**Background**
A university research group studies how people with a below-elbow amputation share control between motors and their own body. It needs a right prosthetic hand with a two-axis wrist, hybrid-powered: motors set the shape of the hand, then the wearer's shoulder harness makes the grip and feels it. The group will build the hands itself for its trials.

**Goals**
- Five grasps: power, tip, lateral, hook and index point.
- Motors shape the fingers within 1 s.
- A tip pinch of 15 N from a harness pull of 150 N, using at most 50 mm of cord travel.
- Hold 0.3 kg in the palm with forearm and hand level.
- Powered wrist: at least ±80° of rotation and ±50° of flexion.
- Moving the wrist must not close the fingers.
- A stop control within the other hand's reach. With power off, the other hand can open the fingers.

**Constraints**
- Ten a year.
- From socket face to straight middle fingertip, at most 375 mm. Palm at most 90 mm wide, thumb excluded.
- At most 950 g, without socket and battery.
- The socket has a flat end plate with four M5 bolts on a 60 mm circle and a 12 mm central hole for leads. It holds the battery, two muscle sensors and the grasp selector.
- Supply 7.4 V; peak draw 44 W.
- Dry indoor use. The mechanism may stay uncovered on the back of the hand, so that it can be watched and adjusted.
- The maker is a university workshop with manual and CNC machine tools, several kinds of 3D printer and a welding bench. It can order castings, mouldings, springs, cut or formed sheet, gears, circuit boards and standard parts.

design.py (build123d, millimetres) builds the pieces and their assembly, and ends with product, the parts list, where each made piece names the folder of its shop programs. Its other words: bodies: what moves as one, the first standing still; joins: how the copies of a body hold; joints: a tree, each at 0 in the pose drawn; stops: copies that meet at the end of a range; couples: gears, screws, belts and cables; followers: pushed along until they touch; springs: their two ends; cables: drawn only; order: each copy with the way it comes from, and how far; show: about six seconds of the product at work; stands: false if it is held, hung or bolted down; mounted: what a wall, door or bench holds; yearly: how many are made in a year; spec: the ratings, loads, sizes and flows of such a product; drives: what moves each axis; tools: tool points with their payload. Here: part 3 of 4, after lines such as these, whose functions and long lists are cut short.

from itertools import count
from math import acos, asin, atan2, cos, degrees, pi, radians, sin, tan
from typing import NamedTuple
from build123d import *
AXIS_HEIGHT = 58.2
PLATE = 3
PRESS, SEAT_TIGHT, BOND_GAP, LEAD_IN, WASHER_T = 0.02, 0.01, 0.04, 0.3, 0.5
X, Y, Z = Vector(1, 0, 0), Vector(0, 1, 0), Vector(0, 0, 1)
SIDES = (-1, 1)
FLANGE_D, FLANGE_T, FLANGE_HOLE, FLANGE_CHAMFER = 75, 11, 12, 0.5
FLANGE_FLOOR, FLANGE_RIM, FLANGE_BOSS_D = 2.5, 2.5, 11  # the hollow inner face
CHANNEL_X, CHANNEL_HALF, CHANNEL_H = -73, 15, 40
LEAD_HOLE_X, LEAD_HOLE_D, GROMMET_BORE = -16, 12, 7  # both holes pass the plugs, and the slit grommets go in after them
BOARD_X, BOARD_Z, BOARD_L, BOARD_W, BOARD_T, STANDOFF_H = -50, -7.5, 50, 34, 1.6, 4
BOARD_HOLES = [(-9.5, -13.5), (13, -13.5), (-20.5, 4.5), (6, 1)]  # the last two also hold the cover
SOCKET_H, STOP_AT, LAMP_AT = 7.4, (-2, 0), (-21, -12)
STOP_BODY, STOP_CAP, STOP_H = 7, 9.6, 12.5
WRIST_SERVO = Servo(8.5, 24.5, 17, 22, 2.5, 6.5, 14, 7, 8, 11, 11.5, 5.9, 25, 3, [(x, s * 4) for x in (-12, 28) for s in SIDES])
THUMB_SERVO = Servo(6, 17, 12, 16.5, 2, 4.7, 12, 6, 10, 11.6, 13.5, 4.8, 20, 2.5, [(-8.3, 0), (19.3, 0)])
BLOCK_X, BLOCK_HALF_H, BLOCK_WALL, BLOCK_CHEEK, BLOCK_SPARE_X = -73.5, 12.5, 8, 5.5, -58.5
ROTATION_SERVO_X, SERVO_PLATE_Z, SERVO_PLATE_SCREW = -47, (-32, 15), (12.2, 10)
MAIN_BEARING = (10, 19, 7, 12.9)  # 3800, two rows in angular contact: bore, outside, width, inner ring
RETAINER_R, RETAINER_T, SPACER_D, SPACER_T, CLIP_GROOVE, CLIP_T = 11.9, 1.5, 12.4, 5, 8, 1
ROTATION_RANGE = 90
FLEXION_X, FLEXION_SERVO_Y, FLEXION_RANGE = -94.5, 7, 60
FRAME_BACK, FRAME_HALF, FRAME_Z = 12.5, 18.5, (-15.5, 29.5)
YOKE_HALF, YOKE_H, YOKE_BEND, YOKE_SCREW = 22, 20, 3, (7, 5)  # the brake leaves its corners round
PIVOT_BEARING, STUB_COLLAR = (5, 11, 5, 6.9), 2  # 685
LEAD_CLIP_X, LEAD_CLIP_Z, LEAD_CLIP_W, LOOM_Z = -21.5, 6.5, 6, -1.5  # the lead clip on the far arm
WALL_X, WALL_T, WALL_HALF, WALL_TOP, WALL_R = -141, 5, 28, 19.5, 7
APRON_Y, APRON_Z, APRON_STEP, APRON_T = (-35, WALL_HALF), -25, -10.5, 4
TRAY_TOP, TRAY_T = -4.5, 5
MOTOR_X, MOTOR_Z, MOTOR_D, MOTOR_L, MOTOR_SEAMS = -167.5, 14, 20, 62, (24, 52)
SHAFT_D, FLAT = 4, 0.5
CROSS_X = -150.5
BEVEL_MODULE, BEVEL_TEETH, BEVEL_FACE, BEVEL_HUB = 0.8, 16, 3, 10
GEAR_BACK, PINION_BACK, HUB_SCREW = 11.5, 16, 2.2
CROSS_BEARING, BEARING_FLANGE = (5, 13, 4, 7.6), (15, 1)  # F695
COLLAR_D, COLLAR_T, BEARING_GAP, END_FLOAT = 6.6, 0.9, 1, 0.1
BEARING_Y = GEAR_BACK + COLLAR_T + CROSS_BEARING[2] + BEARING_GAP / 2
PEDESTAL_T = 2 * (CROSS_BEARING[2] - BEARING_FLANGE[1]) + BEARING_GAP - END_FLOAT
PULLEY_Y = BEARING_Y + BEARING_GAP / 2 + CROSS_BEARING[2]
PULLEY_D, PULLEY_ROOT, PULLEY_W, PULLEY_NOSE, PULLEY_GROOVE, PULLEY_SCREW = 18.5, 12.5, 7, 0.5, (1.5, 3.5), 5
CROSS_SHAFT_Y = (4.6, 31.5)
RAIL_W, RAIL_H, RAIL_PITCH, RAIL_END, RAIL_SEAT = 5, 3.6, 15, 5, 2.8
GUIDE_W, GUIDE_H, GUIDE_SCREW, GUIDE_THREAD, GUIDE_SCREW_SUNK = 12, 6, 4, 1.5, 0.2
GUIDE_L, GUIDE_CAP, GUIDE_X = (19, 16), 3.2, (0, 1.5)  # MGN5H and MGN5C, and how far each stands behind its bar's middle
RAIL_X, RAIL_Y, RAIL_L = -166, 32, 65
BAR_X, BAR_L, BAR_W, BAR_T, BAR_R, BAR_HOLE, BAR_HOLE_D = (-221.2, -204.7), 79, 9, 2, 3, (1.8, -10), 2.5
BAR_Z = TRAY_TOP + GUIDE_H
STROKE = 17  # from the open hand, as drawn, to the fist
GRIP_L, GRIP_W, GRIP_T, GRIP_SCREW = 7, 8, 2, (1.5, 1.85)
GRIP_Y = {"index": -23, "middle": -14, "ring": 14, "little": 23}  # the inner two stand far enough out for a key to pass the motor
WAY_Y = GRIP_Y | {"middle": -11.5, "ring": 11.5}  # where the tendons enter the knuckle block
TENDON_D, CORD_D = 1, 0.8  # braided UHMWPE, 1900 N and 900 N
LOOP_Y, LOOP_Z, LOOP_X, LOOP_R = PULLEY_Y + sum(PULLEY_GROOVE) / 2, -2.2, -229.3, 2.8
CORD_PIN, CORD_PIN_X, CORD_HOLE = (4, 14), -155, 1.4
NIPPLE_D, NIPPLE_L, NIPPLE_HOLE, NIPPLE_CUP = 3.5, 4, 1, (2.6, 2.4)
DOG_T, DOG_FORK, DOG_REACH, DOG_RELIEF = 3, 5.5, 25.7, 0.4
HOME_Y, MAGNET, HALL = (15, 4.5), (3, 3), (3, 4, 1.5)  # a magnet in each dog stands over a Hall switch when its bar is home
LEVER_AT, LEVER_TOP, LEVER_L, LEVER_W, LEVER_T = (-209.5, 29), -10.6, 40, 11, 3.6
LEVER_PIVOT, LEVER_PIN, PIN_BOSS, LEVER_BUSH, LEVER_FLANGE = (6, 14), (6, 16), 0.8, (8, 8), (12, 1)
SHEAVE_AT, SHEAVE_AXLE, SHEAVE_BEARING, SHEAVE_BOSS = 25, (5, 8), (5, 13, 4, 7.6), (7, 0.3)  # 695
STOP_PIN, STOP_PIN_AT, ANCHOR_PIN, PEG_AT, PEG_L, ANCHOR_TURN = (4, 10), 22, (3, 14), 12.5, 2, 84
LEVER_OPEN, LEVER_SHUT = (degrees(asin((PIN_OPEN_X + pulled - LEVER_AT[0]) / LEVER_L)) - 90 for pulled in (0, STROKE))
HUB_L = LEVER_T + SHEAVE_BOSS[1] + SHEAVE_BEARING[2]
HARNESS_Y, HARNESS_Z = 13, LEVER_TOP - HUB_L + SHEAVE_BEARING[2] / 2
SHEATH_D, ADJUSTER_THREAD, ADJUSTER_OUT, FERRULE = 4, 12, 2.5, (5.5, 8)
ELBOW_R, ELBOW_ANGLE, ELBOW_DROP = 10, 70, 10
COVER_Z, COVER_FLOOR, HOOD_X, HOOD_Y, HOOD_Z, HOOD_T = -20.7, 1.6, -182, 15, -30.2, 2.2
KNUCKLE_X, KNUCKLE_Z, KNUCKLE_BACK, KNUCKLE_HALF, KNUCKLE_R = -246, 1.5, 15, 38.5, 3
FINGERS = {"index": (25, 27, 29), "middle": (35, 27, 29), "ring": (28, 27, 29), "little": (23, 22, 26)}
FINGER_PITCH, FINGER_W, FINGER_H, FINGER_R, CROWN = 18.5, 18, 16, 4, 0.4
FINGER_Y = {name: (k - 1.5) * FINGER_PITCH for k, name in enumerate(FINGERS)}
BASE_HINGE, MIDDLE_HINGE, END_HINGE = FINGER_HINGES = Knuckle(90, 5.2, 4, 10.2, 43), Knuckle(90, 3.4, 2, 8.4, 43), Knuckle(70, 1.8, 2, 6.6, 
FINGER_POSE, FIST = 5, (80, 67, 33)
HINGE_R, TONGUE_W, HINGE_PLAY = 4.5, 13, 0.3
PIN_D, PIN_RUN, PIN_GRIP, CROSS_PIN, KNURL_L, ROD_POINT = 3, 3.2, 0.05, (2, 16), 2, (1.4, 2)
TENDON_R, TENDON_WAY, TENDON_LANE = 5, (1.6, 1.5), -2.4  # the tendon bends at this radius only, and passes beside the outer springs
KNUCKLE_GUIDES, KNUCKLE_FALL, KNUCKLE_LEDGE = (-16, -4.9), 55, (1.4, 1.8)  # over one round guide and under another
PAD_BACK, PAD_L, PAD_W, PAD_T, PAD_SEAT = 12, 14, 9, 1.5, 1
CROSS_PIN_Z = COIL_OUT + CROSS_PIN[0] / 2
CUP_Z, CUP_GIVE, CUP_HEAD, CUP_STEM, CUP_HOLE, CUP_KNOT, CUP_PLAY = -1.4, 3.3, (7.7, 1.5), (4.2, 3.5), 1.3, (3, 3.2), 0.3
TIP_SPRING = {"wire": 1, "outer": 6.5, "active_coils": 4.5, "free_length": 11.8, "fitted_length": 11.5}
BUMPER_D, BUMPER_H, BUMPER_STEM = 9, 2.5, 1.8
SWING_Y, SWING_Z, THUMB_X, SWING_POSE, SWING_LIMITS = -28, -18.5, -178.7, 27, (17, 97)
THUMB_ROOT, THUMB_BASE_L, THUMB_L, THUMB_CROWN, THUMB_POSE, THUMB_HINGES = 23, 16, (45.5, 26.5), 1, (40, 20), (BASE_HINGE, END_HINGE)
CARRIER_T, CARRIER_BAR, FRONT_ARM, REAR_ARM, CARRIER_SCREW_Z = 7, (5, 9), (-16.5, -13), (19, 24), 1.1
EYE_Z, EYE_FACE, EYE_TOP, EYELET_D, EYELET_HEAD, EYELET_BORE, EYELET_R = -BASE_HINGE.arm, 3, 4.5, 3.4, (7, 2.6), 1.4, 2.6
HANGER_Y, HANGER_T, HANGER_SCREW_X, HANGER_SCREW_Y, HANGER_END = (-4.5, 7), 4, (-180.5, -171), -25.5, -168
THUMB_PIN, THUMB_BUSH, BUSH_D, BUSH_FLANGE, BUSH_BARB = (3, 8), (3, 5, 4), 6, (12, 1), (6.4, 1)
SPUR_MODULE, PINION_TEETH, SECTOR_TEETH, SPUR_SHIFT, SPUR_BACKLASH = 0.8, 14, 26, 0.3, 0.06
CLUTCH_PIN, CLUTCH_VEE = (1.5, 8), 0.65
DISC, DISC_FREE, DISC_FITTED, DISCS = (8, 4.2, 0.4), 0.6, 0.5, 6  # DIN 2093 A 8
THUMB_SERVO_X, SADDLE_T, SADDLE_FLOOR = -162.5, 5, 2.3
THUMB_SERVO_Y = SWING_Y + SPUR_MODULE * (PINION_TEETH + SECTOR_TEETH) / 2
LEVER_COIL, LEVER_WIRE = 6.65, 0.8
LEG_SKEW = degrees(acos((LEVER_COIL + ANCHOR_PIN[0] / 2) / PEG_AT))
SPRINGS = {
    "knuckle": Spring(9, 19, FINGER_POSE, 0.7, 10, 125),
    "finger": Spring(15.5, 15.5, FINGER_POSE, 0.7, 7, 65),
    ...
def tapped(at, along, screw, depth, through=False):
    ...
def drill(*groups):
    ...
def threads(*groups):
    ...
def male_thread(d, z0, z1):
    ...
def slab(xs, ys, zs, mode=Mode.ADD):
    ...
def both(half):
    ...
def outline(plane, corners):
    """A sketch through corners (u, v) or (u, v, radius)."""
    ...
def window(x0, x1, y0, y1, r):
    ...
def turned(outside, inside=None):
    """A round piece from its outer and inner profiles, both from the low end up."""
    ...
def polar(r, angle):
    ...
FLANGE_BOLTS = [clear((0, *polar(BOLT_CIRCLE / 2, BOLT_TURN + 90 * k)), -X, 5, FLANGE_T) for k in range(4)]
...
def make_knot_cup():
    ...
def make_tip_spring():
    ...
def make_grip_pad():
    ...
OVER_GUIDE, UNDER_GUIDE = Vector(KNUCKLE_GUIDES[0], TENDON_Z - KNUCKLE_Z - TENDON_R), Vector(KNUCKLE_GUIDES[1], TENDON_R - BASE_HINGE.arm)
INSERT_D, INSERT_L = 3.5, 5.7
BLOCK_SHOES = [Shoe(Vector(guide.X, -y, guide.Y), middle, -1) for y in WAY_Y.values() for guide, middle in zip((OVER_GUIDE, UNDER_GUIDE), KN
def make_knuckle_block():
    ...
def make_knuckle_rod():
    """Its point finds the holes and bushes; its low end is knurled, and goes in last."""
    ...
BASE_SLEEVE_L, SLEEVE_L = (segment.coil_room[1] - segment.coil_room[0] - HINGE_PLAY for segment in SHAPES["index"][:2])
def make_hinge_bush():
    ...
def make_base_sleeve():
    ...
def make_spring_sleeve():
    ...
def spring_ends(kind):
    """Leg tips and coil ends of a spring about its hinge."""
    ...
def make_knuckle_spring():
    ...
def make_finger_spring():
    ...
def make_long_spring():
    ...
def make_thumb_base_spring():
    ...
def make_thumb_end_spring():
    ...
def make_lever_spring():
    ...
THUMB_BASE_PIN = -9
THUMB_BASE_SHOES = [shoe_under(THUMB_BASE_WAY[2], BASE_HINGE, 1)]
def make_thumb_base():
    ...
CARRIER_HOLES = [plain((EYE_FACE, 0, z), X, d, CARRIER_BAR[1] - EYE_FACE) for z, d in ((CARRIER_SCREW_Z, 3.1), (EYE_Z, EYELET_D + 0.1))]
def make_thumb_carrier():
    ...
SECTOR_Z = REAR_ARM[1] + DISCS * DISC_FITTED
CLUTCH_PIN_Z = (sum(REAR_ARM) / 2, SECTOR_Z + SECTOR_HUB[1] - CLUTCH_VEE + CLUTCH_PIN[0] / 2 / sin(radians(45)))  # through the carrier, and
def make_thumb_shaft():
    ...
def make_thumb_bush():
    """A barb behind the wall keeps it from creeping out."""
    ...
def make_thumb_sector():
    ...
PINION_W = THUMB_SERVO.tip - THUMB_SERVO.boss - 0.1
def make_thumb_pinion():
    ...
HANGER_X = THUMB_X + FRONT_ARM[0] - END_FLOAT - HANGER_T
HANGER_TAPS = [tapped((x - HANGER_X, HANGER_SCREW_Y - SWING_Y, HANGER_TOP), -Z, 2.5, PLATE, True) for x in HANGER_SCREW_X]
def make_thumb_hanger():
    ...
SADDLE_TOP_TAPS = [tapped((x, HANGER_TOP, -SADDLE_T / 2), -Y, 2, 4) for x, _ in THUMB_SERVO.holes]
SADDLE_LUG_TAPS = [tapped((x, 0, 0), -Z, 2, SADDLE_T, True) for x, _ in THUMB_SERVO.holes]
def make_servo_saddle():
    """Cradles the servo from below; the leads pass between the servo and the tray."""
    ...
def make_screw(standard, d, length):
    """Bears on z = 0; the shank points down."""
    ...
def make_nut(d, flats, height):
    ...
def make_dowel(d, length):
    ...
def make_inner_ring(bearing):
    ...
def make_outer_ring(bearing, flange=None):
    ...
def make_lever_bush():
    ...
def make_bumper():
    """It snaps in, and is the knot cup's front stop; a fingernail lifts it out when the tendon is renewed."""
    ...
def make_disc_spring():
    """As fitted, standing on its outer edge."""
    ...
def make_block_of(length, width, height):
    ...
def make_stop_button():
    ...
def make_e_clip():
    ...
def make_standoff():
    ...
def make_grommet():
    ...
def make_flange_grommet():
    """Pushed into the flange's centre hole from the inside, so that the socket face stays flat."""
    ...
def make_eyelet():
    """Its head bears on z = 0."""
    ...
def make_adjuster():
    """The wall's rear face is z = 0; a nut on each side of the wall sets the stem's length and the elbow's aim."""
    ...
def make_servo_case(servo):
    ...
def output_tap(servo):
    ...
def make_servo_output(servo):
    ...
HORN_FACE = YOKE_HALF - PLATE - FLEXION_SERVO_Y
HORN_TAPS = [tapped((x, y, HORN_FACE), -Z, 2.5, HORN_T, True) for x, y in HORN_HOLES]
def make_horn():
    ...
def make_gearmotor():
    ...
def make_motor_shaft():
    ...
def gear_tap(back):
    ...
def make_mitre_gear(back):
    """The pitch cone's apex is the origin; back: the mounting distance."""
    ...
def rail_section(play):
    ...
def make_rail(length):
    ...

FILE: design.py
GUIDE_TAPS = [tapped((0, y, GUIDE_H), -Z, 2, GUIDE_THREAD) for y in both(GUIDE_SCREW)]


def make_guide_block(length):
    with BuildPart() as block:
        extrude(outline(Plane.YZ, window(*both(GUIDE_W / 2 - 0.2), 1.5, GUIDE_H - 0.3, 0.6)), length / 2, both=True)
        slab(both(length / 2 - GUIDE_CAP), both(GUIDE_W / 2), (1.5, GUIDE_H))
        extrude(rail_section(0.03), length, both=True, mode=Mode.SUBTRACT)
        drill(GUIDE_TAPS)
    return block.part


# ---------------------------------------------------------------- where the pieces stand
BASE = Pos(0, 0, AXIS_HEIGHT)


def frame(origin, z_dir=Z, x_dir=X):
    return BASE * Plane(origin, x_dir=x_dir, z_dir=z_dir).location


def seats(place, bores, back=0.0):
    """Where screws stand that go into these holes, their heads so far before the mouths."""
    return [place * Plane(b.at - b.along * back, z_dir=-b.along).location for b in bores]


def across(place, x, z, length):
    """Where a pin or sleeve stands that lies across a digit."""
    return place * Pos(x, -length / 2, z) * Rot(-90, 0, 0)


def chain(root, lengths, angles):
    places = []
    for length, angle in zip((0, *lengths), angles):
        places.append(root := root * Pos(length, 0, 0) * Rot(0, angle, 0))
    return places


NEAR_PLATE, FAR_PLATE = (frame((0, s * CHANNEL_HALF, 0), s * Y) for s in SIDES)
BOARD = FAR_PLATE * Pos(BOARD_X, -BOARD_Z, PLATE + STANDOFF_H)
BLOCK = frame((BLOCK_X, 0, 0))
ROTATION_SERVO = frame((ROTATION_SERVO_X, 0, 0), -X, -Z)
COUPLING = frame((COUPLING_X, 0, 0), X, -Z)
FLEXION = frame((FLEXION_X, 0, 0))
FLEXION_SERVO = frame((FLEXION_X, FLEXION_SERVO_Y, 0), Y, Z)
STUB = frame((FLEXION_X, -FRAME_HALF, 0), -Y)
WALL = frame((WALL_X, 0, 0))
TRAY = frame((0, 0, TRAY_TOP))
MOTOR_CLAMP = frame((MOTOR_X, 0, MOTOR_Z))
MOTOR = frame((MOTOR_X, 0, MOTOR_Z), X, Y)
PINION = frame((CROSS_X, 0, MOTOR_Z), -X, Y)
PEDESTALS = [frame((CROSS_X, y, MOTOR_Z)) for y in both(BEARING_Y)]
CROSS = [frame((CROSS_X, 0, MOTOR_Z), s * Y, -Z if s < 0 else X) * Rot(0, 0, 180 / BEVEL_TEETH) for s in SIDES]
RAILS = [frame((RAIL_X, y, TRAY_TOP)) for y in both(RAIL_Y)]
BARS = [frame((x, 0, BAR_Z)) for x in BAR_X]
GRIPS = [BARS[name != "index"] * Pos(0, y, BAR_T) for name, y in GRIP_Y.items()]
NIPPLES = [frame((BAR_X[1], y, LOOP_Z), -X, Y) for y in both(LOOP_Y)]
HOME_SWITCHES = [frame((x, y, TRAY_TOP)) for x, y in zip(BAR_X, HOME_Y)]
LEVER = frame((*LEVER_AT, LEVER_TOP)) * Rot(0, 0, LEVER_OPEN)
SHEAVE = LEVER * Pos(SHEAVE_AT, 0, -HUB_L)
LEVER_SPRING = LEVER * Rot(0, 0, 90 - LEG_SKEW) * Plane((0, 0, -LEVER_T - 0.1 - LEVER_WIRE / 2 - SPRINGS["lever"].half), x_dir=-X, z_dir=-Y).location
ADJUSTER = frame((WALL_X + APRON_T, HARNESS_Y, HARNESS_Z), X, (0, *polar(1, -ELBOW_DROP)))
LEAD_CLIP = frame((FLEXION_X + LEAD_CLIP_X, YOKE_HALF, LEAD_CLIP_Z), Y)
KNUCKLE = frame((KNUCKLE_X, 0, KNUCKLE_Z), Z, -X)

DIGITS = {name: chain(KNUCKLE * Pos(0, -FINGER_Y[name], 0), lengths, [FINGER_POSE] * 3) for name, lengths in FINGERS.items()}
SWING = frame((THUMB_X, SWING_Y, SWING_Z), X, -Y) * Rot(0, 0, SWING_POSE)
THUMB = chain(SWING * Pos(THUMB_ROOT, 0, 0), (0, THUMB_L[0]), (0, *THUMB_POSE))
SWING_SERVO = frame((THUMB_SERVO_X, THUMB_SERVO_Y, SWING_Z), X, Y)
SWING_OUTPUT = SWING_SERVO * Rot(0, 0, (180 - SWING_POSE * SECTOR_TEETH) / PINION_TEETH)
HANGER = frame((HANGER_X, SWING_Y, SWING_Z))

PLACES = DIGITS | {"thumb": THUMB}

# Each hinge as its parent sees it, and the middle of its spring, in the order index, middle, ring, little, thumb.
KNUCKLES = [places[0] * Rot(0, -FINGER_POSE, 0) for places in DIGITS.values()]
HINGES = [place * Rot(0, -FINGER_POSE, 0) for places in DIGITS.values() for place in places[1:]] + [place * Rot(0, -angle, 0) for place, angle in zip(THUMB[1:], THUMB_POSE)]
COILS = [place * Pos(0, sum(segment.coil_room) / 2, 0) for place, segment in zip(HINGES, (segment for shape in SHAPES.values() for segment in shape[-2:]))]
LONG_HINGE = 2
CROSS_PINS = [(place, segment.cross_pin) for name in FINGERS for place, segment in zip(DIGITS[name], SHAPES[name])] + list(zip(THUMB, (THUMB_BASE_PIN, *(segment.cross_pin for segment in SHAPES["thumb"]))))
BASE_LINKS = [places[0] for places in DIGITS.values()] + [THUMB[1]]

# Each printed piece with its shoes: the knuckle block, then the digits' segments from the root out.
LINED = [(KNUCKLE, BLOCK_SHOES)] + [(place, segment.shoes) for name in FINGERS for place, segment in zip(DIGITS[name], SHAPES[name])]
LINED += zip(THUMB, (THUMB_BASE_SHOES, *(segment.shoes for segment in SHAPES["thumb"])))
PADS = [PLACES[name][2] * Pos(shape[-1].length - PAD_BACK, 0, PAD_SEAT - FINGER_H / 2 - PAD_T) for name, shape in SHAPES.items()]
CUPS = [PLACES[name][2] * Pos(shape[-1].cup_seat, 0, CUP_Z) * Rot(0, 90, 0) for name, shape in SHAPES.items()]

# Screws by their job: standard, thread, length, finish, and where each stands.
STEEL, DARK, LILAC, BRASS, TAUPE = "stainless steel", "blackened steel", "#a9a4dc paint", "brass", "#7d746e paint"
SCREWS = {
    "Socket bolt": ("ISO7380", 5, 16, STEEL, seats(BASE, FLANGE_BOLTS)),
    "Root screw": ("ISO10642", 3, 8, TAUPE, seats(NEAR_PLATE, PLATE_ROOT_SCREWS) + seats(FAR_PLATE, PLATE_ROOT_SCREWS)),
    "Block screw": ("ISO7380", 3, 8, "white paint", seats(NEAR_PLATE, PLATE_SCREWS) + seats(FAR_PLATE, PLATE_SCREWS)),
    "Retainer screw": ("ISO7380", 3, 6, LILAC, seats(BLOCK, RETAINER_TAPS, RETAINER_T)),
    "Servo plate screw": ("ISO7380", 2.5, 8, LILAC, seats(ROTATION_SERVO, SERVO_PLATE_SCREWS)),
    "Servo screw": ("ISO7380", 2.5, 6, LILAC, seats(ROTATION_SERVO, SERVO_PLATE_TAPS, WRIST_SERVO.lug_t)),
    "Post screw": ("ISO7380", 2.5, 8, LILAC, seats(FLEXION, FRAME_POST_TAPS + BRIDGE_LUG_TAP, WRIST_SERVO.lug_t)),
    "Board screw": ("ISO7380", 2.5, 4, STEEL, [BOARD * Pos(x, y, BOARD_T) for x, y in BOARD_HOLES[:2]]),
    "Board cover screw": ("ISO10642", 2.5, 14, STEEL, seats(BOARD, LID_SCREWS)),
    "Frame screw": ("ISO10642", 2.5, 8, STEEL, seats(FLEXION, FRAME_SCREWS)),
    "Bridge screw": ("ISO7380", 2.5, 10, LILAC, seats(FLEXION, FRAME_BRIDGE_SCREWS)),
    "Top screw": ("ISO7380", 2.5, 12, LILAC, seats(FLEXION, BRIDGE_TOP_SCREW)),
    "Horn screw": ("ISO7380", 2.5, 6, STEEL, seats(FLEXION, YOKE_HORN_SCREWS)),
    "Spline screw": ("ISO7380", 3, 6, STEEL, [FLEXION_SERVO * Pos(0, 0, HORN_FACE)]),
    "Pivot screw": ("ISO7380", 3, 10, LILAC, [STUB * Pos(0, 0, STUB_L)]),
    "Yoke screw": ("ISO7380", 3, 8, STEEL, seats(FLEXION, YOKE_SCREWS, WASHER_T)),
    "Wall screw": ("ISO10642", 2.5, 10, STEEL, seats(WALL, WALL_SCREWS)),
    "Tie screw": ("ISO10642", 3, 10, STEEL, seats(WALL, WALL_TIES)),
    "Pedestal screw": ("ISO4762", 3, 25, DARK, [seat for place in PEDESTALS for seat in seats(place, PEDESTAL_SCREW)]),
    "Foot screw": ("ISO10642", 2.5, 10, STEEL, seats(TRAY, TRAY_CLAMP_SCREWS)),
    "Pinch screw": ("ISO4762", 3, 12, DARK, seats(MOTOR_CLAMP, CLAMP_PINCH_SCREW)),
    "Gear set screw": ("ISO4026", 3, 3, DARK, [seat for place, back in ((PINION, PINION_BACK), (CROSS[0], GEAR_BACK), (CROSS[1], GEAR_BACK)) for seat in seats(place, gear_tap(back), SHAFT_D / 2 - FLAT + 3 - BEVEL_HUB / 2)]),
    "Pulley set screw": ("ISO4026", 2, 6, DARK, [seat for place in CROSS for seat in seats(place * Pos(0, 0, PULLEY_Y), PULLEY_TAP, CROSS_SHAFT_FLATS[1][0] + 6 - PULLEY_D / 2)]),
    "Rail screw": ("low head", 2, 6, BRASS, [rail * Pos(x, 0, RAIL_SEAT) for rail in RAILS for x in rail_holes(RAIL_L)]),
    "Bar screw": ("ISO10642", 2, 3, BRASS, seats(BARS[0], INDEX_BAR_SCREWS, -GUIDE_SCREW_SUNK) + seats(BARS[1], FINGER_BAR_SCREWS, -GUIDE_SCREW_SUNK)),
    "Dog screw": ("ISO10642", 2, 5, STEEL, seats(BARS[0], INDEX_DOG_SCREWS) + seats(BARS[1], FINGER_DOG_SCREWS)),
    "Clamp screw": ("ISO4762", 2, 4, "white paint", [seat for grip in GRIPS for seat in seats(grip, GRIP_SCREWS)]),
    "Cover screw": ("ISO10642", 2.5, 14, STEEL, seats(BASE, COVER_HOLES)),
    "Clip screw": ("ISO7380", 2.5, 6, DARK, [LEAD_CLIP * Pos(0, 0, PLATE)]),
    "Knuckle screw": ("ISO7380", 2.5, 10, STEEL, seats(TRAY, TRAY_KNUCKLE_SCREWS)),
    "Saddle screw": ("ISO10642", 2, 8, DARK, seats(TRAY, TRAY_SADDLE_SCREWS)),
    "Hanger screw": ("ISO10642", 2.5, 8, DARK, seats(TRAY, TRAY_HANGER_SCREWS)),
    "Lug screw": ("ISO7045", 2, 6, STEEL, seats(SWING_SERVO, SADDLE_LUG_TAPS, THUMB_SERVO.lug_t)),
    "Pinion screw": ("ISO7380", 2.5, 5, STEEL, [SWING_OUTPUT * Pos(0, 0, THUMB_SERVO.boss + 0.2 + PINION_W + WASHER_T)]),
    "Thumb screw": ("TAPPING", 2.9, 13, STEEL, seats(SWING, CARRIER_HOLES[:1])),
}


def screws(job):
    standard, d, length, _, places = SCREWS[job]
    return copies(make_screw(standard, d, length), places)


def copies(piece, places):
    return [place * piece for place in places]


if __name__ == "__main__":
    long_fingers = [DIGITS[name] for name in ("index", "middle", "ring")]
    cross_bearings = [place * Pos(0, 0, BEARING_Y) * Rot(flip, 0, 0) * Pos(0, 0, -CROSS_BEARING[2] - BEARING_GAP / 2) for place in CROSS for flip in (0, 180)]
    assembly = Compound(children=[
        BASE * make_socket_flange(),  # Socket flange-1
        *copies(make_nut(5, 8, 4.7), [seat * Rot(180, 0, 0) for seat in seats(BASE, FLANGE_BOLTS, -FLANGE_T)]),  # Socket nut
        NEAR_PLATE * make_near_plate(),  # Near plate-1
        FAR_PLATE * make_far_plate(),  # Far plate-1
        *copies(make_standoff(), seats(FAR_PLATE, STANDOFF_TAPS)),  # Standoff
        FAR_PLATE * Pos(LEAD_HOLE_X, 0, 0) * make_grommet(),  # Grommet-1
        frame((-FLANGE_FLOOR, 0, 0), -X, Y) * make_flange_grommet(),  # Flange grommet-1
        BOARD * make_control_board(),  # Control board-1
        BOARD * Pos(*STOP_AT, BOARD_T) * make_block_of(STOP_BODY, STOP_BODY, STOP_BODY),  # Stop switch-1
        BOARD * Pos(*STOP_AT, BOARD_T) * make_stop_button(),  # Stop button-1
        BOARD * make_board_cover(),  # Board cover-1
        BLOCK * make_bearing_block(),  # Bearing block-1
        COUPLING * Pos(0, 0, JOURNAL_Z) * make_outer_ring(MAIN_BEARING),  # Main bearing outer-1
        COUPLING * Pos(0, 0, JOURNAL_Z) * make_inner_ring(MAIN_BEARING),  # Main bearing inner-1
        frame((BLOCK_X - RETAINER_T, 0, 0), X, Y) * make_bearing_retainer(),  # Bearing retainer-1
        ROTATION_SERVO * make_servo_plate(),  # Servo plate-1
        *copies(make_servo_case(WRIST_SERVO), [ROTATION_SERVO, FLEXION_SERVO]),  # Wrist servo
        *copies(make_servo_output(WRIST_SERVO), [ROTATION_SERVO, FLEXION_SERVO]),  # Wrist servo output
        COUPLING * make_coupling(),  # Coupling-1
        COUPLING * Pos(0, 0, CLIP_Z - SPACER_T) * make_spacer_ring(),  # Spacer ring-1
        COUPLING * Pos(0, 0, CLIP_Z) * make_e_clip(),  # E-clip-1
        FLEXION * make_flexion_frame(),  # Flexion frame-1
        FLEXION * make_servo_bridge(),  # Servo bridge-1
        FLEXION_SERVO * make_horn(),  # Horn-1
        FLEXION * make_yoke(),  # Yoke-1
        LEAD_CLIP * make_lead_clip(),  # Lead clip-1
        STUB * make_stub_axle(),  # Stub axle-1
        STUB * Pos(0, 0, YOKE_HALF - PLATE - FRAME_HALF) * make_pivot_boss(),  # Pivot boss-1
        STUB * Pos(0, 0, STUB_COLLAR) * make_outer_ring(PIVOT_BEARING),  # Pivot bearing outer-1
        STUB * Pos(0, 0, STUB_COLLAR) * make_inner_ring(PIVOT_BEARING),  # Pivot bearing inner-1
        WALL * make_palm_wall(),  # Palm wall-1
        TRAY * make_palm_tray(),  # Palm tray-1
        MOTOR_CLAMP * make_motor_clamp(),  # Motor clamp-1
        MOTOR * make_gearmotor(),  # Gearmotor-1
        MOTOR * make_motor_shaft(),  # Gearmotor shaft-1
        PINION * make_mitre_gear(PINION_BACK),  # Mitre pinion-1
        *copies(make_mitre_gear(GEAR_BACK), CROSS),  # Mitre gear
        *copies(make_pedestal(), PEDESTALS),  # Pedestal
        *copies(make_outer_ring(CROSS_BEARING, BEARING_FLANGE), cross_bearings),  # Cross bearing outer
        *copies(make_inner_ring(CROSS_BEARING), cross_bearings),  # Cross bearing inner
        *copies(make_bearing_spacer(), [place * Pos(0, 0, BEARING_Y - BEARING_GAP / 2) for place in CROSS]),  # Bearing spacer
        *copies(make_dowel(*CORD_PIN), [frame((CORD_PIN_X, s * (BEARING_Y - PEDESTAL_T / 2), CORD_PIN_Z), s * Y) for s in SIDES]),  # Cord pin
        *copies(make_cross_shaft(), CROSS),  # Cross shaft
        *copies(make_pulley(), [place * Pos(0, 0, PULLEY_Y) for place in CROSS]),  # Pulley
        *copies(make_nut(5, 8, 2.5), [place * Pos(0, 0, PULLEY_Y + PULLEY_W) for place in CROSS]),  # Pulley nut
        *copies(make_rail(RAIL_L), RAILS),  # Rail
        *copies(make_guide_block(GUIDE_L[0]), [BARS[0] * Pos(GUIDE_X[0], y, -GUIDE_H) for y in both(RAIL_Y)]),  # Long guide block
        *copies(make_guide_block(GUIDE_L[1]), [BARS[1] * Pos(GUIDE_X[1], y, -GUIDE_H) for y in both(RAIL_Y)]),  # Guide block
        BARS[0] * make_index_bar(),  # Index bar-1
        BARS[1] * make_finger_bar(),  # Finger bar-1
        *copies(make_tendon_clamp(), GRIPS),  # Tendon clamp
        BARS[0] * make_index_dog(),  # Index dog-1
        BARS[1] * make_finger_dog(),  # Finger dog-1
        *copies(make_nipple(), NIPPLES),  # Nipple
        *copies(turned([(MAGNET[0], 0), MAGNET]), [bar * Pos(0, y, -DOG_T) for bar, y in zip(BARS, HOME_Y)]),  # Magnet
        *copies(make_block_of(*HALL), HOME_SWITCHES),  # Home switch
        TRAY * Pos(*LEVER_AT, -LEVER_PIVOT[1]) * make_dowel(*LEVER_PIVOT),  # Lever pivot-1
        BASE * Pos(STOP_PIN_XY + Z * (LEVER_TOP - LEVER_T)) * make_dowel(*STOP_PIN),  # Stop pin-1
        TRAY * Pos(ANCHOR_XY - Z * ANCHOR_PIN[1]) * make_dowel(*ANCHOR_PIN),  # Anchor pin-1
        LEVER * make_harness_lever(),  # Harness lever-1
        LEVER * make_lever_bush(),  # Lever bush-1
        LEVER * Pos(LEVER_L, 0, BAR_Z - HINGE_PLAY - LEVER_PIN[1] - LEVER_TOP) * make_dowel(*LEVER_PIN),  # Lever pin-1
        LEVER_SPRING * make_lever_spring(),  # Lever spring-1
        SHEAVE * make_dowel(*SHEAVE_AXLE),  # Sheave axle-1
        SHEAVE * make_inner_ring(SHEAVE_BEARING),  # Sheave bearing inner-1
        SHEAVE * make_outer_ring(SHEAVE_BEARING),  # Sheave bearing outer-1
        SHEAVE * make_sheave(),  # Sheave-1
        BASE * make_palm_cover(),  # Palm cover-1
        BASE * Pos(0, 0, COVER_Z - PAD_T) * make_palm_pad(),  # Palm pad-1
        ADJUSTER * make_adjuster(),  # Sheath adjuster-1
        *copies(make_nut(4, 7, 2), [ADJUSTER * Pos(0, 0, -APRON_T) * Rot(180, 0, 0), ADJUSTER]),  # Adjuster nut
        KNUCKLE * make_knuckle_block(),  # Knuckle block-1
        *copies(turned(*tube(INSERT_D, 2.5, -INSERT_L)), seats(TRAY, TRAY_KNUCKLE_SCREWS, -TRAY_T)),  # Insert
        KNUCKLE * Rot(90, 0, 0) * make_knuckle_rod(),  # Knuckle rod-1
        DIGITS["index"][0] * make_index_base(),  # Index base-1
        DIGITS["middle"][0] * make_middle_base(),  # Middle base-1
        DIGITS["ring"][0] * make_ring_base(),  # Ring base-1
        DIGITS["little"][0] * make_little_base(),  # Little base-1
        *copies(make_middle_phalanx(), [places[1] for places in long_fingers]),  # Middle phalanx
        DIGITS["little"][1] * make_little_phalanx(),  # Little phalanx-1
        *copies(make_fingertip(), [places[2] for places in long_fingers]),  # Fingertip
        DIGITS["little"][2] * make_little_fingertip(),  # Little fingertip-1
        THUMB[0] * make_thumb_base(),  # Thumb base-1
        THUMB[1] * make_thumb_phalanx(),  # Thumb phalanx-1
        THUMB[2] * make_thumb_tip(),  # Thumb tip-1
        *copies(make_grip_pad(), PADS),  # Grip pad
        *copies(make_knot_cup(), CUPS),  # Knot cup
        *copies(make_tip_spring(), [cup * Pos(0, 0, -TIP_SPRING["fitted_length"]) for cup in CUPS[:-1]]),  # Tip spring
        *copies(make_bumper(), [cup * Pos(0, 0, CUP_HEAD[1] + BUMPER_STEM) for cup in CUPS]),  # Nose bumper
        *copies(make_dowel(PIN_D, FINGER_W), [across(place, 0, 0, FINGER_W) for place in HINGES]),  # Hinge pin
        *copies(make_dowel(*CROSS_PIN), [across(place, x, CROSS_PIN_Z, CROSS_PIN[1]) for place, x in CROSS_PINS]),  # Cross pin
        *copies(make_guide_shoe(), [place * shoe.place for place, shoes in LINED for shoe in shoes]),  # Guide shoe
        *copies(make_hinge_bush(), [across(place * Rot(0, 0, 180), 0, 0, TONGUE_W) for place in BASE_LINKS]),  # Hinge bush
        *copies(make_base_sleeve(), [across(place, 0, 0, BASE_SLEEVE_L) for place in BASE_LINKS]),  # Base sleeve
        *copies(make_spring_sleeve(), [across(place, 0, 0, SLEEVE_L) for place in COILS[:-2] + COILS[-1:]]),  # Spring sleeve
        *copies(make_knuckle_spring(), KNUCKLES),  # Knuckle spring
        *copies(make_finger_spring(), COILS[:LONG_HINGE] + COILS[LONG_HINGE + 1:-2]),  # Finger spring
        COILS[LONG_HINGE] * make_long_spring(),  # Long spring-1
        COILS[-2] * make_thumb_base_spring(),  # Thumb base spring-1
        COILS[-1] * make_thumb_end_spring(),  # Thumb end spring-1
        SWING * make_thumb_carrier(),  # Thumb carrier-1
        SWING * Pos(EYE_FACE, 0, EYE_Z) * Rot(0, 90, 0) * make_eyelet(),  # Eyelet-1
        SWING * make_thumb_shaft(),  # Thumb shaft-1
        *copies(make_dowel(CLUTCH_PIN[0] + PRESS, CLUTCH_PIN[1]), [across(SWING, 0, z, CLUTCH_PIN[1]) for z in CLUTCH_PIN_Z]),  # Clutch pin
        *copies(make_disc_spring(), [SWING * Pos(0, 0, REAR_ARM[1] + DISC_FITTED * (k + k % 2)) * Rot(180 * (k % 2), 0, 0) for k in range(DISCS)]),  # Disc spring
        SWING * Pos(0, 0, SECTOR_Z) * make_thumb_sector(),  # Thumb sector-1
        SWING * Pos(0, 0, FRONT_ARM[0] - HANGER_T) * make_dowel(*THUMB_PIN),  # Thumb pin-1
        frame((WALL_X, SWING_Y, SWING_Z), X, Y) * make_thumb_bush(),  # Thumb bush-1
        HANGER * make_thumb_hanger(),  # Thumb hanger-1
        HANGER * Rot(0, 90, 0) * turned(*tube(THUMB_BUSH[1] + PRESS, THUMB_BUSH[0] + 0.03, THUMB_BUSH[2])),  # Hanger bush-1
        SWING_SERVO * make_servo_saddle(),  # Servo saddle-1
        SWING_SERVO * make_servo_case(THUMB_SERVO),  # Thumb servo-1
        SWING_OUTPUT * make_servo_output(THUMB_SERVO),  # Thumb servo output-1
        SWING_OUTPUT * Pos(0, 0, THUMB_SERVO.boss + 0.2) * make_thumb_pinion(),  # Thumb pinion-1
        SWING_OUTPUT * Pos(0, 0, THUMB_SERVO.boss + 0.2 + PINION_W) * turned(*tube(6, 2.7, WASHER_T)),  # Pinion washer-1
        *copies(turned(*tube(7, 3.2, WASHER_T)), seats(FLEXION, YOKE_SCREWS)),  # Washer
        *screws("Socket bolt"),  # Socket bolt
        *screws("Root screw"),  # Root screw
        *screws("Block screw"),  # Block screw
        *screws("Retainer screw"),  # Retainer screw
        *screws("Servo plate screw"),  # Servo plate screw
        *screws("Servo screw"),  # Servo screw
        *screws("Post screw"),  # Post screw
        *screws("Board screw"),  # Board screw
        *screws("Board cover screw"),  # Board cover screw
        *screws("Frame screw"),  # Frame screw
        *screws("Bridge screw"),  # Bridge screw
        *screws("Top screw"),  # Top screw
        *screws("Horn screw"),  # Horn screw
        *screws("Spline screw"),  # Spline screw
        *screws("Pivot screw"),  # Pivot screw
        *screws("Yoke screw"),  # Yoke screw
        *screws("Wall screw"),  # Wall screw
        *screws("Tie screw"),  # Tie screw
        *screws("Pedestal screw"),  # Pedestal screw
        *screws("Foot screw"),  # Foot screw
        *screws("Pinch screw"),  # Pinch screw
        *screws("Gear set screw"),  # Gear set screw
        *screws("Pulley set screw"),  # Pulley set screw
        *screws("Rail screw"),  # Rail screw
        *screws("Bar screw"),  # Bar screw
        *screws("Dog screw"),  # Dog screw
        *screws("Clamp screw"),  # Clamp screw
        *screws("Cover screw"),  # Cover screw
        *screws("Clip screw"),  # Clip screw
        *screws("Knuckle screw"),  # Knuckle screw
        *screws("Saddle screw"),  # Saddle screw
        *screws("Hanger screw"),  # Hanger screw
        *screws("Lug screw"),  # Lug screw
        *screws("Pinion screw"),  # Pinion screw
        *screws("Thumb screw"),  # Thumb screw
    ])


# ---------------------------------------------------------------- the product
def named(piece, *numbers):
    return [f"{piece}-{n}" for n in numbers or range(1, len(SCREWS[piece][4]) + 1)]


def ones(*pieces):
    return [f"{piece}-1" for piece in pieces]


def spot(place, x=0, y=0, z=0):
    return (place * Pos(x, y, z)).position


def heading(place, way):
    return spot(place, *way) - place.position


def via(body, place, at, way=X):
    return [body, spot(place, *at), heading(place, Vector(way).normalized())]


def made(name, material, finish, *taps, **more):
    return name, {"folder": name.lower().replace(" ", "_"), "material": material, "finish": finish, **({"threads": [t for group in taps for t in group]} if taps else {}), **more}


def bought(name, what, finish=STEEL, **more):
    return name, {"bought": what, "finish": finish, **more}


def bought_screw(job):
    standard, d, length, finish, _ = SCREWS[job]
    if standard == "low head":
        return bought(job, f"low head rail screw M{d}x{length}", finish, material="stainless steel 304", grams=0.2, threads=male_thread(d, 0, -length))
    return bought(job, f"{standard} {'' if standard == 'TAPPING' else 'M'}{d}x{length}", finish)


ALU, STAINLESS, WIRE = "aluminium 6061-T6", "stainless steel 303", "stainless spring steel 301"
GREY, WHITE, PURPLE, GREEN, PALE_GREEN = "#85888b paint", "#f4f2f0 paint", "#8a238a plastic", "#19c23c plastic", "#a9e59c paint"
# Holding the full payload level takes 2.9 W, which the servo's metal case passes to its frame.
WRIST_SERVO_NAME = "digital mini servo 33 x 17, aluminium case, steel gears, potentiometer, soft start, 7.4 V, 2 N m stall at 1.8 A"
THUMB_SERVO_NAME = "digital micro servo 23 x 12, metal gears, potentiometer, 7.4 V, 0.35 N m stall at 0.8 A"
MOTOR_NAME = "DC gear motor 20 mm, spur gears 195:1, 7.4 V, 72 rpm, 0.37 N m at 1.5 A, with two-channel magnetic encoder"
MAIN_BEARING_NAME = "double-row angular contact ball bearing 3800-2Z 10 x 19 x 7"
CROSS_BEARING_NAME = "flanged ball bearing F695ZZ 5 x 13 x 4"
GUIDE_NAME = f"linear ball guide MGN5, rail {RAIL_L}, one long block (H) and one short (C)"
STOP_NAME = "latching push switch 7 x 7, two poles, 30 V 0.1 A, with red cap"
PRINTED = ["Knuckle block", "Index base", "Middle base", "Ring base", "Little base", "Middle phalanx", "Little phalanx", "Fingertip", "Little fingertip", "Thumb base", "Thumb phalanx", "Thumb tip"]
PIECES = dict([
    made("Socket flange", ALU, "#8e8c88 paint", threads(FLANGE_TAPS)),

    made("Near plate", ALU, TAUPE),
    made("Far plate", ALU, TAUPE, threads(STANDOFF_TAPS)),
    made("Control board", "FR4", "green"),
    made("Board cover", "PA12", "#7d746e plastic"),
    made("Bearing retainer", ALU, GREY),
    made("Bearing block", ALU, GREY, threads(BLOCK_SIDE_TAPS, BLOCK_REAR_TAPS, RETAINER_TAPS)),
    made("Servo plate", ALU, GREY, threads(SERVO_PLATE_TAPS)),
    made("Coupling", ALU, WHITE, threads(COUPLING_TAPS)),
    made("Spacer ring", ALU, "aluminium"),
    made("Flexion frame", ALU, TAUPE, threads(FRAME_PIVOT_TAP, FRAME_POST_TAPS, FRAME_LEDGE_TAP)),
    made("Servo bridge", ALU, GREY, threads(BRIDGE_TAPS, BRIDGE_LUG_TAP)),
    made("Yoke", "aluminium 5052-H32", "#645b54 paint", threads(YOKE_CLIP_TAP)),
    made("Lead clip", "PA12", "black plastic"),
    made("Stub axle", STAINLESS, STEEL),
    made("Pivot boss", ALU, "#70706f paint"),
    made("Palm wall", ALU, GREY, threads(WALL_TAPS)),
    made("Palm tray", ALU, GREY, threads(TRAY_RAIL_TAPS, TRAY_M3_TAPS, TRAY_COVER_TAPS, TRAY_EDGE_TAPS)),
    made("Motor clamp", ALU, WHITE, threads(CLAMP_FOOT_TAPS, CLAMP_PINCH_TAP)),
    made("Pedestal", ALU, WHITE, threads(PEDESTAL_TAP)),
    made("Cross shaft", STAINLESS, STEEL, male_thread(5, CROSS_SHAFT_Y[1], THREAD_Y)),
    made("Bearing spacer", STAINLESS, STEEL),
    made("Pulley", ALU, GREY, threads(PULLEY_TAP)),
    made("Index bar", "stainless steel 304", "#62594c paint", threads(INDEX_BAR_TAPS)),
    made("Finger bar", "stainless steel 304", "#62594c paint", threads(FINGER_BAR_TAPS)),
    made("Tendon clamp", ALU, WHITE),
    made("Index dog", "aluminium 7075-T6", GREY),
    made("Finger dog", "PA12", "#85888b plastic"),
    made("Nipple", "brass C360", BRASS),
    made("Harness lever", "aluminium 7075-T6", "aluminium"),
    made("Sheave", ALU, "aluminium"),
    made("Palm cover", "PA12", "#f4f2f0 plastic"),
    made("Palm pad", "rubber NBR", "black rubber"),
    *[made(name, "PA12", PURPLE) for name in PRINTED],
    made("Knuckle rod", STAINLESS, STEEL),
    made("Guide shoe", "stainless steel 304", STEEL),
    made("Hinge bush", "acetal (POM)", PURPLE),
    made("Base sleeve", "acetal (POM)", PURPLE),
    made("Spring sleeve", "acetal (POM)", PURPLE),
    made("Knot cup", ALU, "aluminium"),
    made("Tip spring", "spring steel", "zinc steel"),
    *[made(f"{kind.capitalize()} spring", WIRE, STEEL, flexible=True) for kind in SPRINGS],
    made("Grip pad", "rubber NBR", "black rubber"),
    made("Thumb carrier", ALU, "#1c1e20 paint"),
    made("Thumb shaft", STAINLESS, STEEL),
    made("Thumb sector", "brass C360", BRASS),
    made("Thumb pinion", "brass C360", BRASS),
    made("Thumb bush", "acetal (POM)", "#5b1484 plastic"),
    made("Thumb hanger", ALU, "#3c4042 paint", threads(HANGER_TAPS)),
    made("Servo saddle", ALU, "aluminium", threads(SADDLE_TOP_TAPS, SADDLE_LUG_TAPS)),
    bought("Wrist servo", WRIST_SERVO_NAME, "black paint", material=ALU, grams=39),
    bought("Wrist servo output", WRIST_SERVO_NAME, material="steel C45", grams=1.3, threads=threads(output_tap(WRIST_SERVO))),
    bought("Horn", "servo disc horn 18 mm, 25 teeth", "aluminium", material=ALU, grams=1.7, threads=threads(HORN_TAPS)),
    bought("Thumb servo", THUMB_SERVO_NAME, "black plastic", material="PA6-GF30", grams=13),
    bought("Thumb servo output", THUMB_SERVO_NAME, BRASS, material="brass C360", grams=1, threads=threads(output_tap(THUMB_SERVO))),
    bought("Gearmotor", MOTOR_NAME, WHITE, material="steel DC01", grams=50),
    bought("Gearmotor shaft", MOTOR_NAME, material="steel C45", grams=2),
    bought("Mitre pinion", "mitre gear, module 0.8, 16 teeth, bore 4, long hub", BRASS, material="brass C360", grams=6.5, threads=threads(gear_tap(PINION_BACK))),
    bought("Mitre gear", "mitre gear, module 0.8, 16 teeth, bore 4", BRASS, material="brass C360", grams=4.5, threads=threads(gear_tap(GEAR_BACK))),
    *[bought(f"{name} bearing {ring}", f"BEARING {size}") for name, size in (("Pivot", 685), ("Sheave", 695)) for ring in ("outer", "inner")],
    bought("Main bearing outer", MAIN_BEARING_NAME, material="bearing steel 100Cr6", grams=5),
    bought("Main bearing inner", MAIN_BEARING_NAME, material="bearing steel 100Cr6", grams=2.8),
    bought("Cross bearing outer", CROSS_BEARING_NAME, PALE_GREEN, material="bearing steel 100Cr6", grams=2),
    bought("Cross bearing inner", CROSS_BEARING_NAME, material="bearing steel 100Cr6", grams=0.7),
    bought("Rail", GUIDE_NAME, DARK, material="stainless steel 420", grams=8),
    *[bought(name, GUIDE_NAME, GREEN, material="stainless steel 420", grams=grams, threads=threads(GUIDE_TAPS)) for name, grams in (("Long guide block", 4.3), ("Guide block", 3.5))],
    bought("Lever bush", "flanged PTFE-lined plain bush 6 x 8 x 8", "bronze", material="mild steel S235", grams=1.7),
    *[bought(name, "ISO2338 {}x{}".format(*size)) for name, size in (("Lever pivot", LEVER_PIVOT), ("Lever pin", LEVER_PIN), ("Sheave axle", SHEAVE_AXLE), ("Stop pin", STOP_PIN), ("Anchor pin", ANCHOR_PIN), ("Cord pin", CORD_PIN))],
    bought("Magnet", "MAGNET {}x{}".format(*MAGNET)),
    bought("Home switch", "Hall sensor TO-92S, 3.3 V, open drain", "black plastic", material="PBT-GF30", grams=0.1),
    bought("Stop switch", STOP_NAME, "black plastic", material="PA6-GF30", grams=0.6),
    bought("Stop button", STOP_NAME, "red plastic", material="ABS", grams=0.3),
    bought("Nose bumper", f"push-in stem bumper, domed, barbed, {BUMPER_D} x {BUMPER_H}, hole {CUP_HEAD[0] + CUP_PLAY:g}", PURPLE, material="TPU", grams=0.2),
    bought("Sheath adjuster", f"Bowden cable elbow adjuster M4 x {ADJUSTER_THREAD}, {ELBOW_ANGLE} degrees, lined, with crimp ferrule", DARK, material="brass C360", grams=3,
           threads=male_thread(4, ADJUSTER_OUT, ADJUSTER_OUT - ADJUSTER_THREAD)),
    bought("Eyelet", f"flanged alumina yarn eyelet, head {EYELET_HEAD[0]}, bore {EYELET_BORE}, polished", "#f4f2f0 plastic", material="ceramic", grams=0.45),
    bought("Adjuster nut", "ISO4035 M4"),
    bought("Hanger bush", "sintered bronze bush 3 x 5 x 4, E7 / r7", "bronze", material="sintered bronze", grams=0.4),
    bought("Standoff", f"hexagon standoff M2.5 x {STANDOFF_H}, male and female", BRASS, material="brass C360", grams=0.6,
           threads=male_thread(2.5, 0, -PLATE) + threads([tapped((0, 0, STANDOFF_H), -Z, 2.5, STANDOFF_H - 1)])),
    bought("Socket nut", "ISO4032 M5", BRASS),
    bought("Pulley nut", "ISO4035 M5", PALE_GREEN),
    bought("E-clip", f"DIN6799 {CLIP_GROOVE}", flexible=True),
    bought("Insert", f"INSERT M2.5x{INSERT_L}", BRASS),
    bought("Hinge pin", f"hinge pin {PIN_D} x {FINGER_W}, knurled for {KNURL_L} at one end", "#1b2f8c paint", material="stainless steel 420", grams=0.97),
    bought("Cross pin", "grooved pin {} x {} to ISO 8740".format(*CROSS_PIN), "#d8281c paint", material=STAINLESS, grams=0.39),
    bought("Clutch pin", "coiled spring pin {} x {} to ISO 8748".format(*CLUTCH_PIN), DARK, material="spring steel", grams=0.08),
    bought("Disc spring", f"disc spring DIN 2093 A {DISC[0]}, free height {DISC_FREE}, 147 N at {DISC_FITTED}", DARK, material="spring steel", grams=0.11),
    bought("Thumb pin", "ground parallel pin {} h8 x {}".format(*THUMB_PIN), material=STAINLESS, grams=0.44),
    bought("Grommet", f"slit rubber grommet, hole {LEAD_HOLE_D}, panel {PLATE}", "black rubber", material="rubber EPDM", grams=0.5),
    bought("Flange grommet", f"slit push-in silicone grommet, hole {FLANGE_HOLE}", "#c9c8c4 plastic", material="silicone", grams=0.3),
    bought("Washer", "ISO7089 M3"),
    bought("Pinion washer", "ISO7089 M2.5"),
    *map(bought_screw, SCREWS),
])

# Digits from the root out: bodies, segments, and the springs at their hinges.
LINKS = {name: [f"{name} {link}" for link in ("base", "middle", "end")] for name in FINGERS} | {"thumb": ["thumb mount", "thumb base", "thumb end"]}
SEGMENTS = {name: [f"{name.capitalize()} base-1", f"Middle phalanx-{k}", f"Fingertip-{k}"] for k, name in enumerate(("index", "middle", "ring"), 1)}
SEGMENTS |= {"little": ones("Little base", "Little phalanx", "Little fingertip"), "thumb": ones("Thumb base", "Thumb phalanx", "Thumb tip")}
HINGE_SPRINGS = [("finger", n) for n in range(1, 8)] + [("thumb base", 1), ("thumb end", 1)]
HINGE_SPRINGS.insert(LONG_HINGE, ("long", 1))
HINGE_SLEEVES = named("Spring sleeve", *range(1, 9)) + ["Base sleeve-5", "Spring sleeve-9"]


class Hinge(NamedTuple):
    digit: str
    link: int
    place: Location
    parent: str
    kind: str
    spring: str
    sleeve: str
    pin: str

    @property
    def body(self):
        return LINKS[self.digit][self.link]

    @property
    def bush(self):
        return f"Hinge bush-{list(LINKS).index(self.digit) + 1}" if self.sleeve.startswith("Base") else None


DIGIT_HINGES = [Hinge(name, 0, place, "palm", "knuckle", f"Knuckle spring-{k}", f"Base sleeve-{k}", "Knuckle rod-1") for k, (name, place) in enumerate(zip(FINGERS, KNUCKLES), 1)]
DIGIT_HINGES += [Hinge(name, link, place, LINKS[name][link - 1], kind, f"{kind.capitalize()} spring-{n}", sleeve, f"Hinge pin-{k}")
                 for k, ((name, link), place, (kind, n), sleeve) in enumerate(zip([(name, link) for name in LINKS for link in (1, 2)], COILS, HINGE_SPRINGS, HINGE_SLEEVES), 1)]

BODIES = {
    "forearm": ones("Socket flange"),
    "wrist": ones("Coupling", "Spacer ring", "E-clip", "Main bearing inner", "Wrist servo output", "Flexion frame", "Servo bridge", "Top screw", "Stub axle", "Pivot bearing inner", "Pivot screw") + ["Wrist servo-2"]
    + named("Frame screw") + named("Bridge screw") + named("Post screw"),
    "palm": ones("Palm tray", "Palm wall", "Yoke", "Horn", "Spline screw", "Pivot boss", "Pivot bearing outer", "Motor clamp", "Pinch screw", "Gearmotor", "Lever pivot", "Stop pin", "Anchor pin", "Lever spring",
                 "Palm cover", "Palm pad", "Sheath adjuster", "Lead clip", "Knuckle block", "Knuckle rod", "Thumb bush", "Thumb hanger", "Hanger bush", "Servo saddle", "Thumb servo")
    + ["Wrist servo output-2"] + [n for piece in ("Pedestal", "Cord pin", "Rail", "Home switch", "Adjuster nut") for n in named(piece, 1, 2)] + [n for piece in ("Cross bearing outer", "Insert", "Washer") for n in named(piece, 1, 2, 3, 4)]
    + [n for job in ("Horn", "Yoke", "Wall", "Tie", "Pedestal", "Foot", "Rail", "Knuckle", "Saddle", "Hanger", "Lug", "Cover", "Clip") for n in named(f"{job} screw")],
    "motor shaft": ones("Gearmotor shaft", "Mitre pinion", "Gear set screw"),
    **{f"{side} pulley": [f"{piece}-{k}" for piece in ("Cross shaft", "Mitre gear", "Bearing spacer", "Pulley", "Pulley nut", "Pulley set screw")] + named("Gear set screw", k + 1) + named("Cross bearing inner", 2 * k - 1, 2 * k)
       for k, side in enumerate(("near", "far"), 1)},
    "near nipple": ["Nipple-1"],
    "far nipple": ["Nipple-2"],
    "index bar": ones("Index bar", "Index dog", "Magnet", "Tendon clamp") + named("Dog screw", 1, 2) + named("Clamp screw", 1, 2) + named("Long guide block", 1, 2) + named("Bar screw", 1, 2, 3, 4),
    "finger bar": ones("Finger bar", "Finger dog") + ["Magnet-2"] + named("Tendon clamp", 2, 3, 4) + named("Dog screw", 3, 4) + named("Clamp screw", *range(3, 9)) + named("Guide block", 1, 2) + named("Bar screw", 5, 6, 7, 8),
    "lever": ones("Harness lever", "Lever bush", "Lever pin", "Sheave axle", "Sheave bearing inner"),
    "sheave": ones("Sheave", "Sheave bearing outer"),
    "thumb pinion": ones("Thumb servo output", "Thumb pinion", "Pinion washer", "Pinion screw"),
}
PRESSED = {"Pivot boss": ["Pivot bearing outer"], "Palm wall": ["Thumb bush"], "Thumb hanger": ["Hanger bush"], "Knuckle block": ["Knuckle rod"], "Socket flange": ["Flange grommet"],
           "Palm tray": ["Lever pivot", "Stop pin", "Anchor pin"], "Harness lever": ["Lever bush", "Lever pin", "Sheave axle"], "Sheave bearing inner": ["Sheave axle"], "Sheave": ["Sheave bearing outer"]}
JOINS = [[*ones(inner, outer), "press"] for outer, pieces in PRESSED.items() for inner in pieces]
JOINS += [[pin, holder, "press"] for k in (1, 2) for pin, holder in ((f"Cord pin-{k}", f"Pedestal-{k}"), (f"Clutch pin-{k}", "Thumb shaft-1"))] + [[*ones("Clutch pin", "Thumb carrier"), "press"]]
JOINS += [["Gearmotor-1", "Motor clamp-1", "clamp"], ["Stop switch-1", "Control board-1", "solder"]]
JOINS += [[a, b, "glue"] for a, b in [ones("Pivot boss", "Yoke"), ones("Eyelet", "Thumb carrier"), ones("Thumb pin", "Thumb carrier"), ones("Palm pad", "Palm cover"), ones("Magnet", "Index dog"), ("Magnet-2", "Finger dog-1"),
                                      ones("Home switch", "Palm tray"), ("Home switch-2", "Palm tray-1")]]
JOINS += [[f"Insert-{k}", "Knuckle block-1", "press"] for k in range(1, 5)]  # The knurled inserts are melted in
for d, name in enumerate(LINKS):
    for k, (body, segment) in enumerate(zip(LINKS[name], SEGMENTS[name])):
        BODIES[body] = [segment, f"Cross pin-{3 * d + k + 1}"]
        JOINS.append([BODIES[body][1], segment, "press"])
    pad, bumper, cup, spring = (f"{piece}-{d + 1}" for piece in ("Grip pad", "Nose bumper", "Knot cup", "Tip spring"))
    BODIES[LINKS[name][2]] += [pad, bumper, spring if name in FINGERS else cup]
    BODIES |= {f"{name} cup": [cup]} if name in FINGERS else {}
    JOINS += [[pad, SEGMENTS[name][2], "glue"], [bumper, SEGMENTS[name][2], "snap"]]
for hinge in DIGIT_HINGES:
    BODIES[hinge.parent] += [hinge.spring] + [hinge.pin] * (hinge.link > 0)
    JOINS += [[hinge.pin, SEGMENTS[hinge.digit][hinge.link - 1], "press"]] * (hinge.link > 0)
    if hinge.bush:
        BODIES[hinge.body] += [hinge.bush, hinge.sleeve]
        JOINS.append([hinge.bush, SEGMENTS[hinge.digit][hinge.link], "press"])
    else:
        BODIES[hinge.parent].append(hinge.sleeve)
BODIES["thumb mount"] += ones("Thumb carrier", "Eyelet", "Thumb shaft", "Thumb sector", "Thumb pin", "Thumb screw") + named("Clutch pin", 1, 2) + named("Disc spring", *range(1, DISCS + 1))

# The shoes of each printed piece: copy, the piece's place, and the shoe's in it.
SHOES, shoe_numbers = {}, count(1)
for body, piece, (place, shoes) in zip(["palm", *sum(LINKS.values(), [])], ["Knuckle block-1", *sum(SEGMENTS.values(), [])], LINED):
    SHOES[piece] = [(f"Guide shoe-{next(shoe_numbers)}", place, shoe) for shoe in shoes]
    BODIES[body] += [name for name, *_ in SHOES[piece]]
    JOINS += [[name, piece, "glue"] for name, *_ in SHOES[piece]]


def joint(name, on, moves, place, axis, span=None, kind="hinge", **more):
    return {"name": name, "type": kind, "on": on, "moves": moves, "at": place.position, "axis": heading(place, axis), **({"range": span} if span else {}), **more}


def bend_range(hinge):
    if hinge.digit == "thumb":
        return [-THUMB_POSE[hinge.link - 1], THUMB_HINGES[hinge.link - 1].bend - THUMB_POSE[hinge.link - 1]]
    return [-FINGER_POSE, FINGER_HINGES[hinge.link].bend - FINGER_POSE]


CORD_R = (PULLEY_ROOT + CORD_D) / 2
GRIP_TURN, LEVER_TURN = degrees(STROKE / CORD_R), LEVER_SHUT - LEVER_OPEN
JOINTS = [
    joint("wrist rotation", "forearm", "wrist", COUPLING, Z, both(ROTATION_RANGE)),
    joint("wrist flexion", "wrist", "palm", FLEXION, -Y, both(FLEXION_RANGE)),
    # Forward the motor closes all four fingers; backward it curls three, and leaves the index straight.
    joint("grip", "palm", "motor shaft", MOTOR, Z, both(GRIP_TURN)),
    *[joint(body, "palm", body, place * Pos(0, 0, BEARING_Y), Z) for body, place in zip(("near pulley", "far pulley"), CROSS)],
    *[joint(body, "palm", body, place, -Z, both(STROKE), "slide", slack=True) for body, place in zip(("near nipple", "far nipple"), NIPPLES)],
    *[joint(body, "palm", body, place, X, [0, STROKE], "slide") for body, place in zip(("index bar", "finger bar"), BARS)],
    joint("thumb swing", "palm", "thumb mount", SWING, Z, [a - SWING_POSE for a in SWING_LIMITS]),
    joint("thumb pinion", "palm", "thumb pinion", SWING_SERVO, Z),
    # The wearer's one cord works both the lever and the thumb, whichever gives first: the thumb closes from 3 N on, the fingers from 11 N.
    joint("harness pull", "palm", "lever", LEVER, Z, [0, LEVER_TURN], holds_by="hand"),
    joint("sheave", "lever", "sheave", SHEAVE * Pos(0, 0, SHEAVE_W / 2), Z),
    *[joint(h.body, h.parent, h.body, h.place, Y, bend_range(h), **({"holds_by": "hand"} if h.body == "thumb base" else {})) for h in DIGIT_HINGES],
    *[joint(f"{name} cup", LINKS[name][2], f"{name} cup", place, -Z, [0, CUP_GIVE], "slide", holds_by="load") for name, place in zip(FINGERS, CUPS)],
]
STOPS = [{"joint": "harness pull", "at": 0, "between": ones("Lever pin", "Palm tray")}, {"joint": "harness pull", "at": LEVER_TURN, "between": ones("Harness lever", "Stop pin")}]
STOPS += [{"joint": f"{name} cup", "at": at, "between": [f"Knot cup-{k}", other]} for k, name in enumerate(FINGERS, 1) for at, other in ((0, f"Nose bumper-{k}"), (CUP_GIVE, SEGMENTS[name][2]))]


# A tendon sets only the sum of its hinges' bends, and the springs and the thing grasped share it out; here they bend in step
def tendon_couple(h):
    if h.digit == "thumb":
        return {"follows": h.body, "drive": h.parent, "ratio": THUMB_POSE[1] / THUMB_POSE[0], "cable": True}
    return {"follows": h.body, "drive": "index bar" if h.digit == "index" else "finger bar", "ratio": (FIST[h.link] - FINGER_POSE) / STROKE, "cable": True}


COUPLES = [
    *[{"follows": f"{side} pulley", "drive": "grip", "ratio": 1, "between": [f"Mitre gear-{k}", "Mitre pinion-1"]} for k, side in enumerate(("near", "far"), 1)],
    *[{"follows": f"{side} nipple", "drive": f"{side} pulley", "ratio": -s * STROKE / GRIP_TURN, "cable": True} for s, side in zip(SIDES, ("near", "far"))],
    {"follows": "thumb pinion", "drive": "thumb swing", "ratio": -SECTOR_TEETH / PINION_TEETH, "between": ["Thumb pinion-1", "Thumb sector-1"]},
    *[tendon_couple(h) for h in DIGIT_HINGES if h.body != "thumb base"],
]
# The fingers' springs draw the bars forward through the tendons, against whatever stands furthest back.
FOLLOWERS = [{"joint": "index bar", "between": ones("Index dog", "Nipple", "Lever pin"), "toward": -1}, {"joint": "finger bar", "between": ["Finger dog-1", "Index dog-1", "Nipple-2"], "toward": -1}]


def spring_seat(h):
    """The front leg presses on the next segment's cross pin."""
    s, (_, pin) = SPRINGS[h.kind], CROSS_PINS[3 * list(LINKS).index(h.digit) + h.link]
    return {"copy": h.spring, "from": [h.parent, spot(h.place, *spring_ends(h.kind)[0])], "to": [h.body, spot(h.place * Rot(0, s.angle, 0), pin, s.half, s.r)]}


SPRING_SEATS = [spring_seat(h) for h in DIGIT_HINGES]
SPRING_SEATS += [{"copy": f"Tip spring-{k}", "from": [LINKS[name][2], spot(cup, z=-TIP_SPRING["fitted_length"])], "to": [f"{name} cup", cup.position]} for k, (name, cup) in enumerate(zip(FINGERS, CUPS), 1)]
SPRING_SEATS += [{"copy": "Lever spring-1", "from": ["lever", spot(LEVER_SPRING, *spring_ends("lever")[0])], "to": ["palm", spot(LEVER_SPRING, *spring_ends("lever")[-1])]}]


def tendon_in(digit):
    """Through the channels of a digit's segments, to the knot."""
    first = -len(SHAPES[digit])
    points = [via(body, place, at, way) for body, place, segment in zip(LINKS[digit][first:], PLACES[digit][first:], SHAPES[digit])
              for _, start, end in [segment.way] for at, way in ((start, X), (end, X if segment.end else end - start))]
    return points + [via(f"{digit} cup" if digit in FINGERS else LINKS[digit][2], CUPS[list(LINKS).index(digit)], (0, 0, -CUP_STEM[1]), Z)]


def finger_tendon(name):
    clamp = via("index bar" if name == "index" else "finger bar", GRIPS[list(GRIP_Y).index(name)], (-GRIP_L / 2, 0, TENDON_D / 2), -X)
    over, under = (via("palm", KNUCKLE, (guide.X, -WAY_Y[name], guide.Y + s * TENDON_R)) for guide, s in ((OVER_GUIDE, 1), (UNDER_GUIDE, -1)))
    middle, (ahead, down) = (OVER_GUIDE + UNDER_GUIDE) / 2, polar(1, -KNUCKLE_FALL)
    return wire(TENDON_D, TENDON, [clamp, over, via("palm", KNUCKLE, (middle.X, -WAY_Y[name], middle.Y), (ahead, 0, down)), under, *tendon_in(name)])


def strand(s, side, pulley):
    """From its knot in the pulley's face, round the drum, down round the cord pin, and into the nipple."""
    y, r, slant = s * LOOP_Y, CORD_PIN_Z - LOOP_Z, -36
    out = lambda angle: Vector(cos(radians(angle)), 0, sin(radians(angle)))
    anchor = heading(pulley, -X)
    wound, steps, lay = degrees(atan2(anchor.Z, anchor.X)) % 360 + 360 - slant, 6, PULLEY_GROOVE[1] - PULLEY_GROOVE[0] - CORD_D
    points = [(f"{side} pulley", Vector(CROSS_X, y + s * lay * (k / steps - 0.5), MOTOR_Z) + out(a) * CORD_R, out(a - 90)) for k in range(steps, -1, -1) for a in [slant + wound * k / steps]]
    points += [("palm", Vector(CORD_PIN_X, y, CORD_PIN_Z) + out(slant) * r, out(slant - 90)), ("palm", (CORD_PIN_X, y, LOOP_Z), -X), (f"{side} nipple", (BAR_X[1] - NIPPLE_L / 2, y, LOOP_Z), -X)]
    return wire(CORD_D, CORD, laid(points))
